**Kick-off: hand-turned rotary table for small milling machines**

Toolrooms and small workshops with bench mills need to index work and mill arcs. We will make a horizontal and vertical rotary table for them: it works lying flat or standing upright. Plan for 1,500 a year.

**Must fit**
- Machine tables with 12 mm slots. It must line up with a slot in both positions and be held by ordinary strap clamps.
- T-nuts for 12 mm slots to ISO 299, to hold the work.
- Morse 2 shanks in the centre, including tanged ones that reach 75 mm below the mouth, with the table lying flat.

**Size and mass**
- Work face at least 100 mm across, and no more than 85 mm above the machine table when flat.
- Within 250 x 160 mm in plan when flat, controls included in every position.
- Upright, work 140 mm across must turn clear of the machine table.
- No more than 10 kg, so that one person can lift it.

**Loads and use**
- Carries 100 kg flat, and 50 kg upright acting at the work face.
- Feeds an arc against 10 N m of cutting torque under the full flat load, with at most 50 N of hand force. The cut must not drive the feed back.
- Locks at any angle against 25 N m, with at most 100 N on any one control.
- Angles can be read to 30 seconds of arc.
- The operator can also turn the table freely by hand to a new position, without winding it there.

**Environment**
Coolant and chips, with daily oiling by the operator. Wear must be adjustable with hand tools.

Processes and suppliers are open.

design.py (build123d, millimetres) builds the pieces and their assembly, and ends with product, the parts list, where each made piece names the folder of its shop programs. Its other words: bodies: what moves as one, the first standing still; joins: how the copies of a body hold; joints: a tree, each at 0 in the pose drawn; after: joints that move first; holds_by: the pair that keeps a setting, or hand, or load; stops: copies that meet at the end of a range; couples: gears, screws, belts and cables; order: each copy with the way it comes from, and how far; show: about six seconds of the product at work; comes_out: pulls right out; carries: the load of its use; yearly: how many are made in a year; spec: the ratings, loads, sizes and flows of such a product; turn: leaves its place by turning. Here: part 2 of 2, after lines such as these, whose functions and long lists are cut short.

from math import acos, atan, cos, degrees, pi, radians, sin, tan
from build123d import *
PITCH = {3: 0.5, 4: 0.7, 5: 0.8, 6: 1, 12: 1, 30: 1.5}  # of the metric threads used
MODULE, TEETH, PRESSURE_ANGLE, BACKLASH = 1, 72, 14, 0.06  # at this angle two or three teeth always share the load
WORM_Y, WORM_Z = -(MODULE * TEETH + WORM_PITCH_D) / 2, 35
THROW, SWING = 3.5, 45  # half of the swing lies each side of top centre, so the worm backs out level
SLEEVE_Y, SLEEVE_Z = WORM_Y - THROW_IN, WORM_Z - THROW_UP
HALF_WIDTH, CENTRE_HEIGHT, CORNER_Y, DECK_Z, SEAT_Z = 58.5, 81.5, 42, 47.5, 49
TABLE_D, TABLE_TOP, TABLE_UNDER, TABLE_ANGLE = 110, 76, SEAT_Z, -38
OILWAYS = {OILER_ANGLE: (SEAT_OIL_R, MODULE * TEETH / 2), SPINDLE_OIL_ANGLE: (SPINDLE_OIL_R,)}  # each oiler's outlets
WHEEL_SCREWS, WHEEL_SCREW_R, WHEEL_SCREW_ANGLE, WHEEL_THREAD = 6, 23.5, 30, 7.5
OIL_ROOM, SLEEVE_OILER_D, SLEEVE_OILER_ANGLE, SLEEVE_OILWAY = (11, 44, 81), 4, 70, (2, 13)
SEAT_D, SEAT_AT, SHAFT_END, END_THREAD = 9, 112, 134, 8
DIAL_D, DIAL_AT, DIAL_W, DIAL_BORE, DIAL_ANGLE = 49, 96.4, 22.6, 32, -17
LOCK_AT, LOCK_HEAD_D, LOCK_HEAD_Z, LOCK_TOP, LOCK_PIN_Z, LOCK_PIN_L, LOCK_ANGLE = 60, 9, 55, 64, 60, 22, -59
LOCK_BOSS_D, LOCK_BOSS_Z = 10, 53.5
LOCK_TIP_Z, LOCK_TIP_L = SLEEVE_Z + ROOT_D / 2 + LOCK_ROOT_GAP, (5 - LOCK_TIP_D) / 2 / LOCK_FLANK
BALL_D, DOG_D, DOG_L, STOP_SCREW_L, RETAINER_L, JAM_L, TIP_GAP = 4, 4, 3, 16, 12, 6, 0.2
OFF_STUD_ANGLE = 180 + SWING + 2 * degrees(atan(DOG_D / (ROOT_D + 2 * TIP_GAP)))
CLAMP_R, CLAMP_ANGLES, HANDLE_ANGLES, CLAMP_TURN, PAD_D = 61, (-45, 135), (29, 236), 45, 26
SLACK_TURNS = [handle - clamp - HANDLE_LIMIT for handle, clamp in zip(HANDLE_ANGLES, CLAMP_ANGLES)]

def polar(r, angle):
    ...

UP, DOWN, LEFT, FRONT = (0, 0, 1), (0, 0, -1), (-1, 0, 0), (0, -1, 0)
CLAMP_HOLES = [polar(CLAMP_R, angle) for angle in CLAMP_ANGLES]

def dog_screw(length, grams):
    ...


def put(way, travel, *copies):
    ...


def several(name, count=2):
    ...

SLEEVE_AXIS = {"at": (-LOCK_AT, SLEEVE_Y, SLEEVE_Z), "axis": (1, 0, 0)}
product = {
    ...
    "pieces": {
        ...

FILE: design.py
        "Spindle seal": {"bought": "ORING 46x2", "material": "rubber NBR"},
        "Key": {"bought": "parallel key DIN 6885 A 3 x 3 x 8", "material": "steel", "finish": "steel", "grams": 0.5},
        "Clamp shim": {"bought": "shim washer 6 x 10 x 0.5", "material": "steel", "finish": "steel", "grams": 0.2},
        "Retaining screw": dog_screw(RETAINER_L, 1.7),
        "Stop screw": dog_screw(STOP_SCREW_L, 2.5),
        "Stop ball": {"bought": "BALL 4"},
        "Mesh stud": {"bought": "ISO2338 5x10"},
        "Release stud": {"bought": "ISO2338 4x8"},
        **{name: {"bought": size, "finish": "blackened steel"} for name, size in {
            "Wheel screw": "ISO4762 M4x10", "Nut screw": "ISO7380 M4x8", "Shaft nut": "ISO4035 M12x1",
            "Collar screw": "ISO4026 M4x6", "Vernier screw": "ISO4026 M3x8", "Dial screw": "ISO4026 M5x6",
            "End screw": "ISO4762 M5x10", "Cross pin": "ISO2338 4x22", "Jam screw": "ISO4026 M6x6",
            "Pointer screw": "ISO7380 M4x8", "Slot key screw": "ISO4762 M5x8"}.items()},
    },
    "bodies": {
        "frame": ["Body-1"],  # takes the clamp shoes too, though they rock a little on their heels
        "table": ["Table-1", "Taper sleeve-1", *several("Oiler"), "Worm wheel-1", *several("Wheel screw", WHEEL_SCREWS),
                  "Bearing cone-1", "Retaining plate-1", "Spindle seal-1", "Table nut-1", "Nut screw-1"],
        "sleeve": ["Eccentric sleeve-1", "Sleeve oiler-1", "Mesh stud-1", "Release stud-1", "Collar-1", "Lever pin-1",
                   "Collar screw-1", "Vernier ring-1", "Vernier screw-1"],
        # The thrust spacers float between shaft and sleeve
        "worm": ["Worm shaft-1", *several("Thrust spacer"), *several("Shaft nut"), "Key-1", "Handwheel-1", "End washer-1", "End screw-1"],
        "dial": ["Dial-1", "Dial screw-1"],
        "lock": ["Lock screw-1", "Cross pin-1"],
        **{f"clamp {k}": [f"Clamp bolt-{k}", f"Clamp handle-{k}"] for k in (1, 2)},
    },
    "joins": [
        ["Taper sleeve-1", "Table-1", "press"], ["Oiler-1", "Table-1", "press"], ["Cross pin-1", "Lock screw-1", "press"],
        ["Mesh stud-1", "Eccentric sleeve-1", "press"], ["Release stud-1", "Eccentric sleeve-1", "press"],
        ["Oiler-2", "Table-1", "press"], ["Sleeve oiler-1", "Eccentric sleeve-1", "press"],
        ["Bearing cup-1", "Body-1", "press"],
    ],
    "joints": [
        {"name": "table", "type": "hinge", "on": "frame", "moves": "table", "at": (0, 0, SEAT_Z), "axis": UP,
         "holds_by": ["Clamp shoe-1", "Table-1"]},  # both shoes pinch its lower lip against the body's seat
        {"name": "lock", "type": "screw", "on": "frame", "moves": "lock", "at": (-LOCK_AT, SLEEVE_Y, LOCK_HEAD_Z), "axis": UP,
         "pitch": PITCH[5], "range": [0, 360 * (LOCK_BOSS_Z - LOCK_TIP_Z - LOCK_TIP_L) / PITCH[5]], "comes_out": True},
        {"name": "disengage", "type": "hinge", "on": "frame", "moves": "sleeve", **SLEEVE_AXIS, "range": [0, SWING],
         "after": {"lock": 180}, "holds_by": ["Lock screw-1", "Eccentric sleeve-1"]},
        {"name": "crank", "type": "hinge", "on": "sleeve", "moves": "worm", "at": (-LOCK_AT, WORM_Y, WORM_Z), "axis": (1, 0, 0)},
        {"name": "zero", "type": "hinge", "on": "worm", "moves": "dial", "at": (-SEAT_AT, WORM_Y, WORM_Z), "axis": (1, 0, 0),
         "holds_by": ["Dial screw-1", "Handwheel-1"]},  # a hex key slackens the screw first
        *[{"name": f"clamp {k}", "type": "screw", "on": "frame", "moves": f"clamp {k}", "at": (x, y, SEAT_Z), "axis": DOWN,
           "pitch": PITCH[6], "range": [SLACK_TURNS[k - 1], CLAMP_TURN]} for k, (x, y) in enumerate(CLAMP_HOLES, 1)],
    ],
    "stops": [
        {"joint": "disengage", "at": 0, "between": ["Mesh stud-1", "Stop screw-1"]},
        {"joint": "disengage", "at": SWING, "between": ["Release stud-1", "Retaining screw-1"]},
        {"joint": "lock", "at": 0, "between": ["Lock screw-1", "Eccentric sleeve-1"]},
        *[{"joint": f"clamp {k}", "at": CLAMP_TURN, "between": [f"Clamp bolt-{k}", f"Clamp shim-{k}"]} for k in (1, 2)],
        *[{"joint": f"clamp {k}", "at": SLACK_TURNS[k - 1], "between": [f"Clamp handle-{k}", "Table-1"]} for k in (1, 2)],
    ],
    # Coupled only in mesh: with the worm swung out, the table spins freely by hand
    "couples": [{"follows": "table", "drive": "crank", "ratio": -1 / TEETH, "between": ["Worm wheel-1", "Worm shaft-1"]}],
    "order": [
        {"put": ["Body-1"]},
        put(DOWN, 40, "Bearing cup-1"),
        {"group": "table", "steps": [
            {"put": ["Table-1"]},
            put(UP, 75, "Taper sleeve-1"),
            *[put((*polar(1, TABLE_ANGLE + angle), 0), 15, f"Oiler-{k}") for k, angle in enumerate(OILWAYS, 1)],
            put(DOWN, 60, "Worm wheel-1"),
            put(DOWN, 60, *several("Wheel screw", WHEEL_SCREWS))]},
        put(UP, 80, "@table"),
        put(DOWN, 40, "Bearing cone-1"),
        {"group": "plate", "steps": [{"put": ["Retaining plate-1"]}, put(UP, 10, "Spindle seal-1")]},
        put(DOWN, 25, "@plate"),
        put(DOWN, 20, "Table nut-1"),
        put(DOWN, 20, "Nut screw-1"),
        {"group": "shaft", "steps": [{"put": ["Worm shaft-1"]}, put(LEFT, 120, "Thrust spacer-1")]},
        {"group": "worm unit", "steps": [
            {"put": ["Eccentric sleeve-1"]},
            put((0, *reversed(polar(1, SLEEVE_OILER_ANGLE))), 15, "Sleeve oiler-1"),
            put(DOWN, 20, "Mesh stud-1"),
            put((0, *reversed(polar(1, OFF_STUD_ANGLE))), 20, "Release stud-1"),
            put((1, 0, 0), 120, "@shaft"),
            put(LEFT, 45, "Thrust spacer-2"),
            put(LEFT, 45, "Shaft nut-1"),
            put(LEFT, 45, "Shaft nut-2")]},
        put(LEFT, 100, "@worm unit") | {"turn": SLEEVE_AXIS | {"angle": SWING}},
        put(DOWN, 30, "Retaining screw-1"),
        put(DOWN, 20, "Jam screw-2"),
        put(FRONT, 45, "Stop screw-1"),
        put(FRONT, 30, "Stop ball-1"),
        put(FRONT, 30, "Jam screw-1"),
        {"group": "lock", "steps": [{"put": ["Lock screw-1"]}, put((*polar(1, LOCK_ANGLE), 0), 25, "Cross pin-1")]},
        put(UP, 40, "@lock"),
        put(LEFT, 60, "Collar-1"),
        put(UP, 30, "Lever pin-1"),
        put(DOWN, 20, "Collar screw-1"),
        put(LEFT, 55, "Vernier ring-1"),
        put(DOWN, 20, "Vernier screw-1"),
        put(UP, 30, "Key-1"),
        {"group": "handwheel", "steps": [
            {"put": ["Handwheel-1"]},
            put((1, 0, 0), 30, "Dial-1"),
            put((0, *reversed(polar(1, DIAL_ANGLE))), 25, "Dial screw-1")]},
        put(LEFT, 50, "@handwheel"),
        put(LEFT, 10, "End washer-1"),
        put(LEFT, 20, "End screw-1"),
        *[put((*polar(1, angle + 90), 0), 45, f"Clamp shoe-{k}") for k, angle in enumerate(CLAMP_ANGLES, 1)],
        put(UP, 25, *several("Clamp shim")),
        put(UP, 45, *several("Clamp bolt")),
        *[put((*polar(1, angle), 0), 20, f"Clamp handle-{k}") for k, angle in enumerate(HANDLE_ANGLES, 1)],
        put(LEFT, 20, "Pointer-1"),
        put(LEFT, 20, *several("Pointer screw")),
        put(FRONT, 20, *several("Slot key")),
        put(FRONT, 20, *several("Slot key screw")),
    ],
    "show": [
        {"move": {"crank": 2160}, "seconds": 3, "steady": True},
        {"move": {"clamp 1": CLAMP_TURN, "clamp 2": CLAMP_TURN}, "seconds": 0.8},
        {"move": {"clamp 1": 0, "clamp 2": 0, "lock": 180}, "seconds": 0.7},
        {"move": {"disengage": SWING}, "seconds": 0.8},
        {"move": {"disengage": 0}, "seconds": 0.6},
        {"move": {"lock": 0}, "seconds": 0.4},
    ],
    "carries": [{"on": ["Table-1"], "newtons": 1000}],
    "spec": {
        "size": [None, 150, None],
        "grams": 8000,
        "mates": [["Taper sleeve-1", "MT2 socket"], ["Table-1", "T-slot 12"]],  # the slots end at the rim groove, 18 deep
        "work": [{"drive": "crank", "by": "hand", "out": "table", "travel": 360 / TEETH, "newtons": 25000}],
        "loads": [{"joint": "crank", "newtons": 50}, {"on": "Table-1", "newtons": 500, "way": FRONT, "at": (0, 0, TABLE_TOP)}],
    },
}
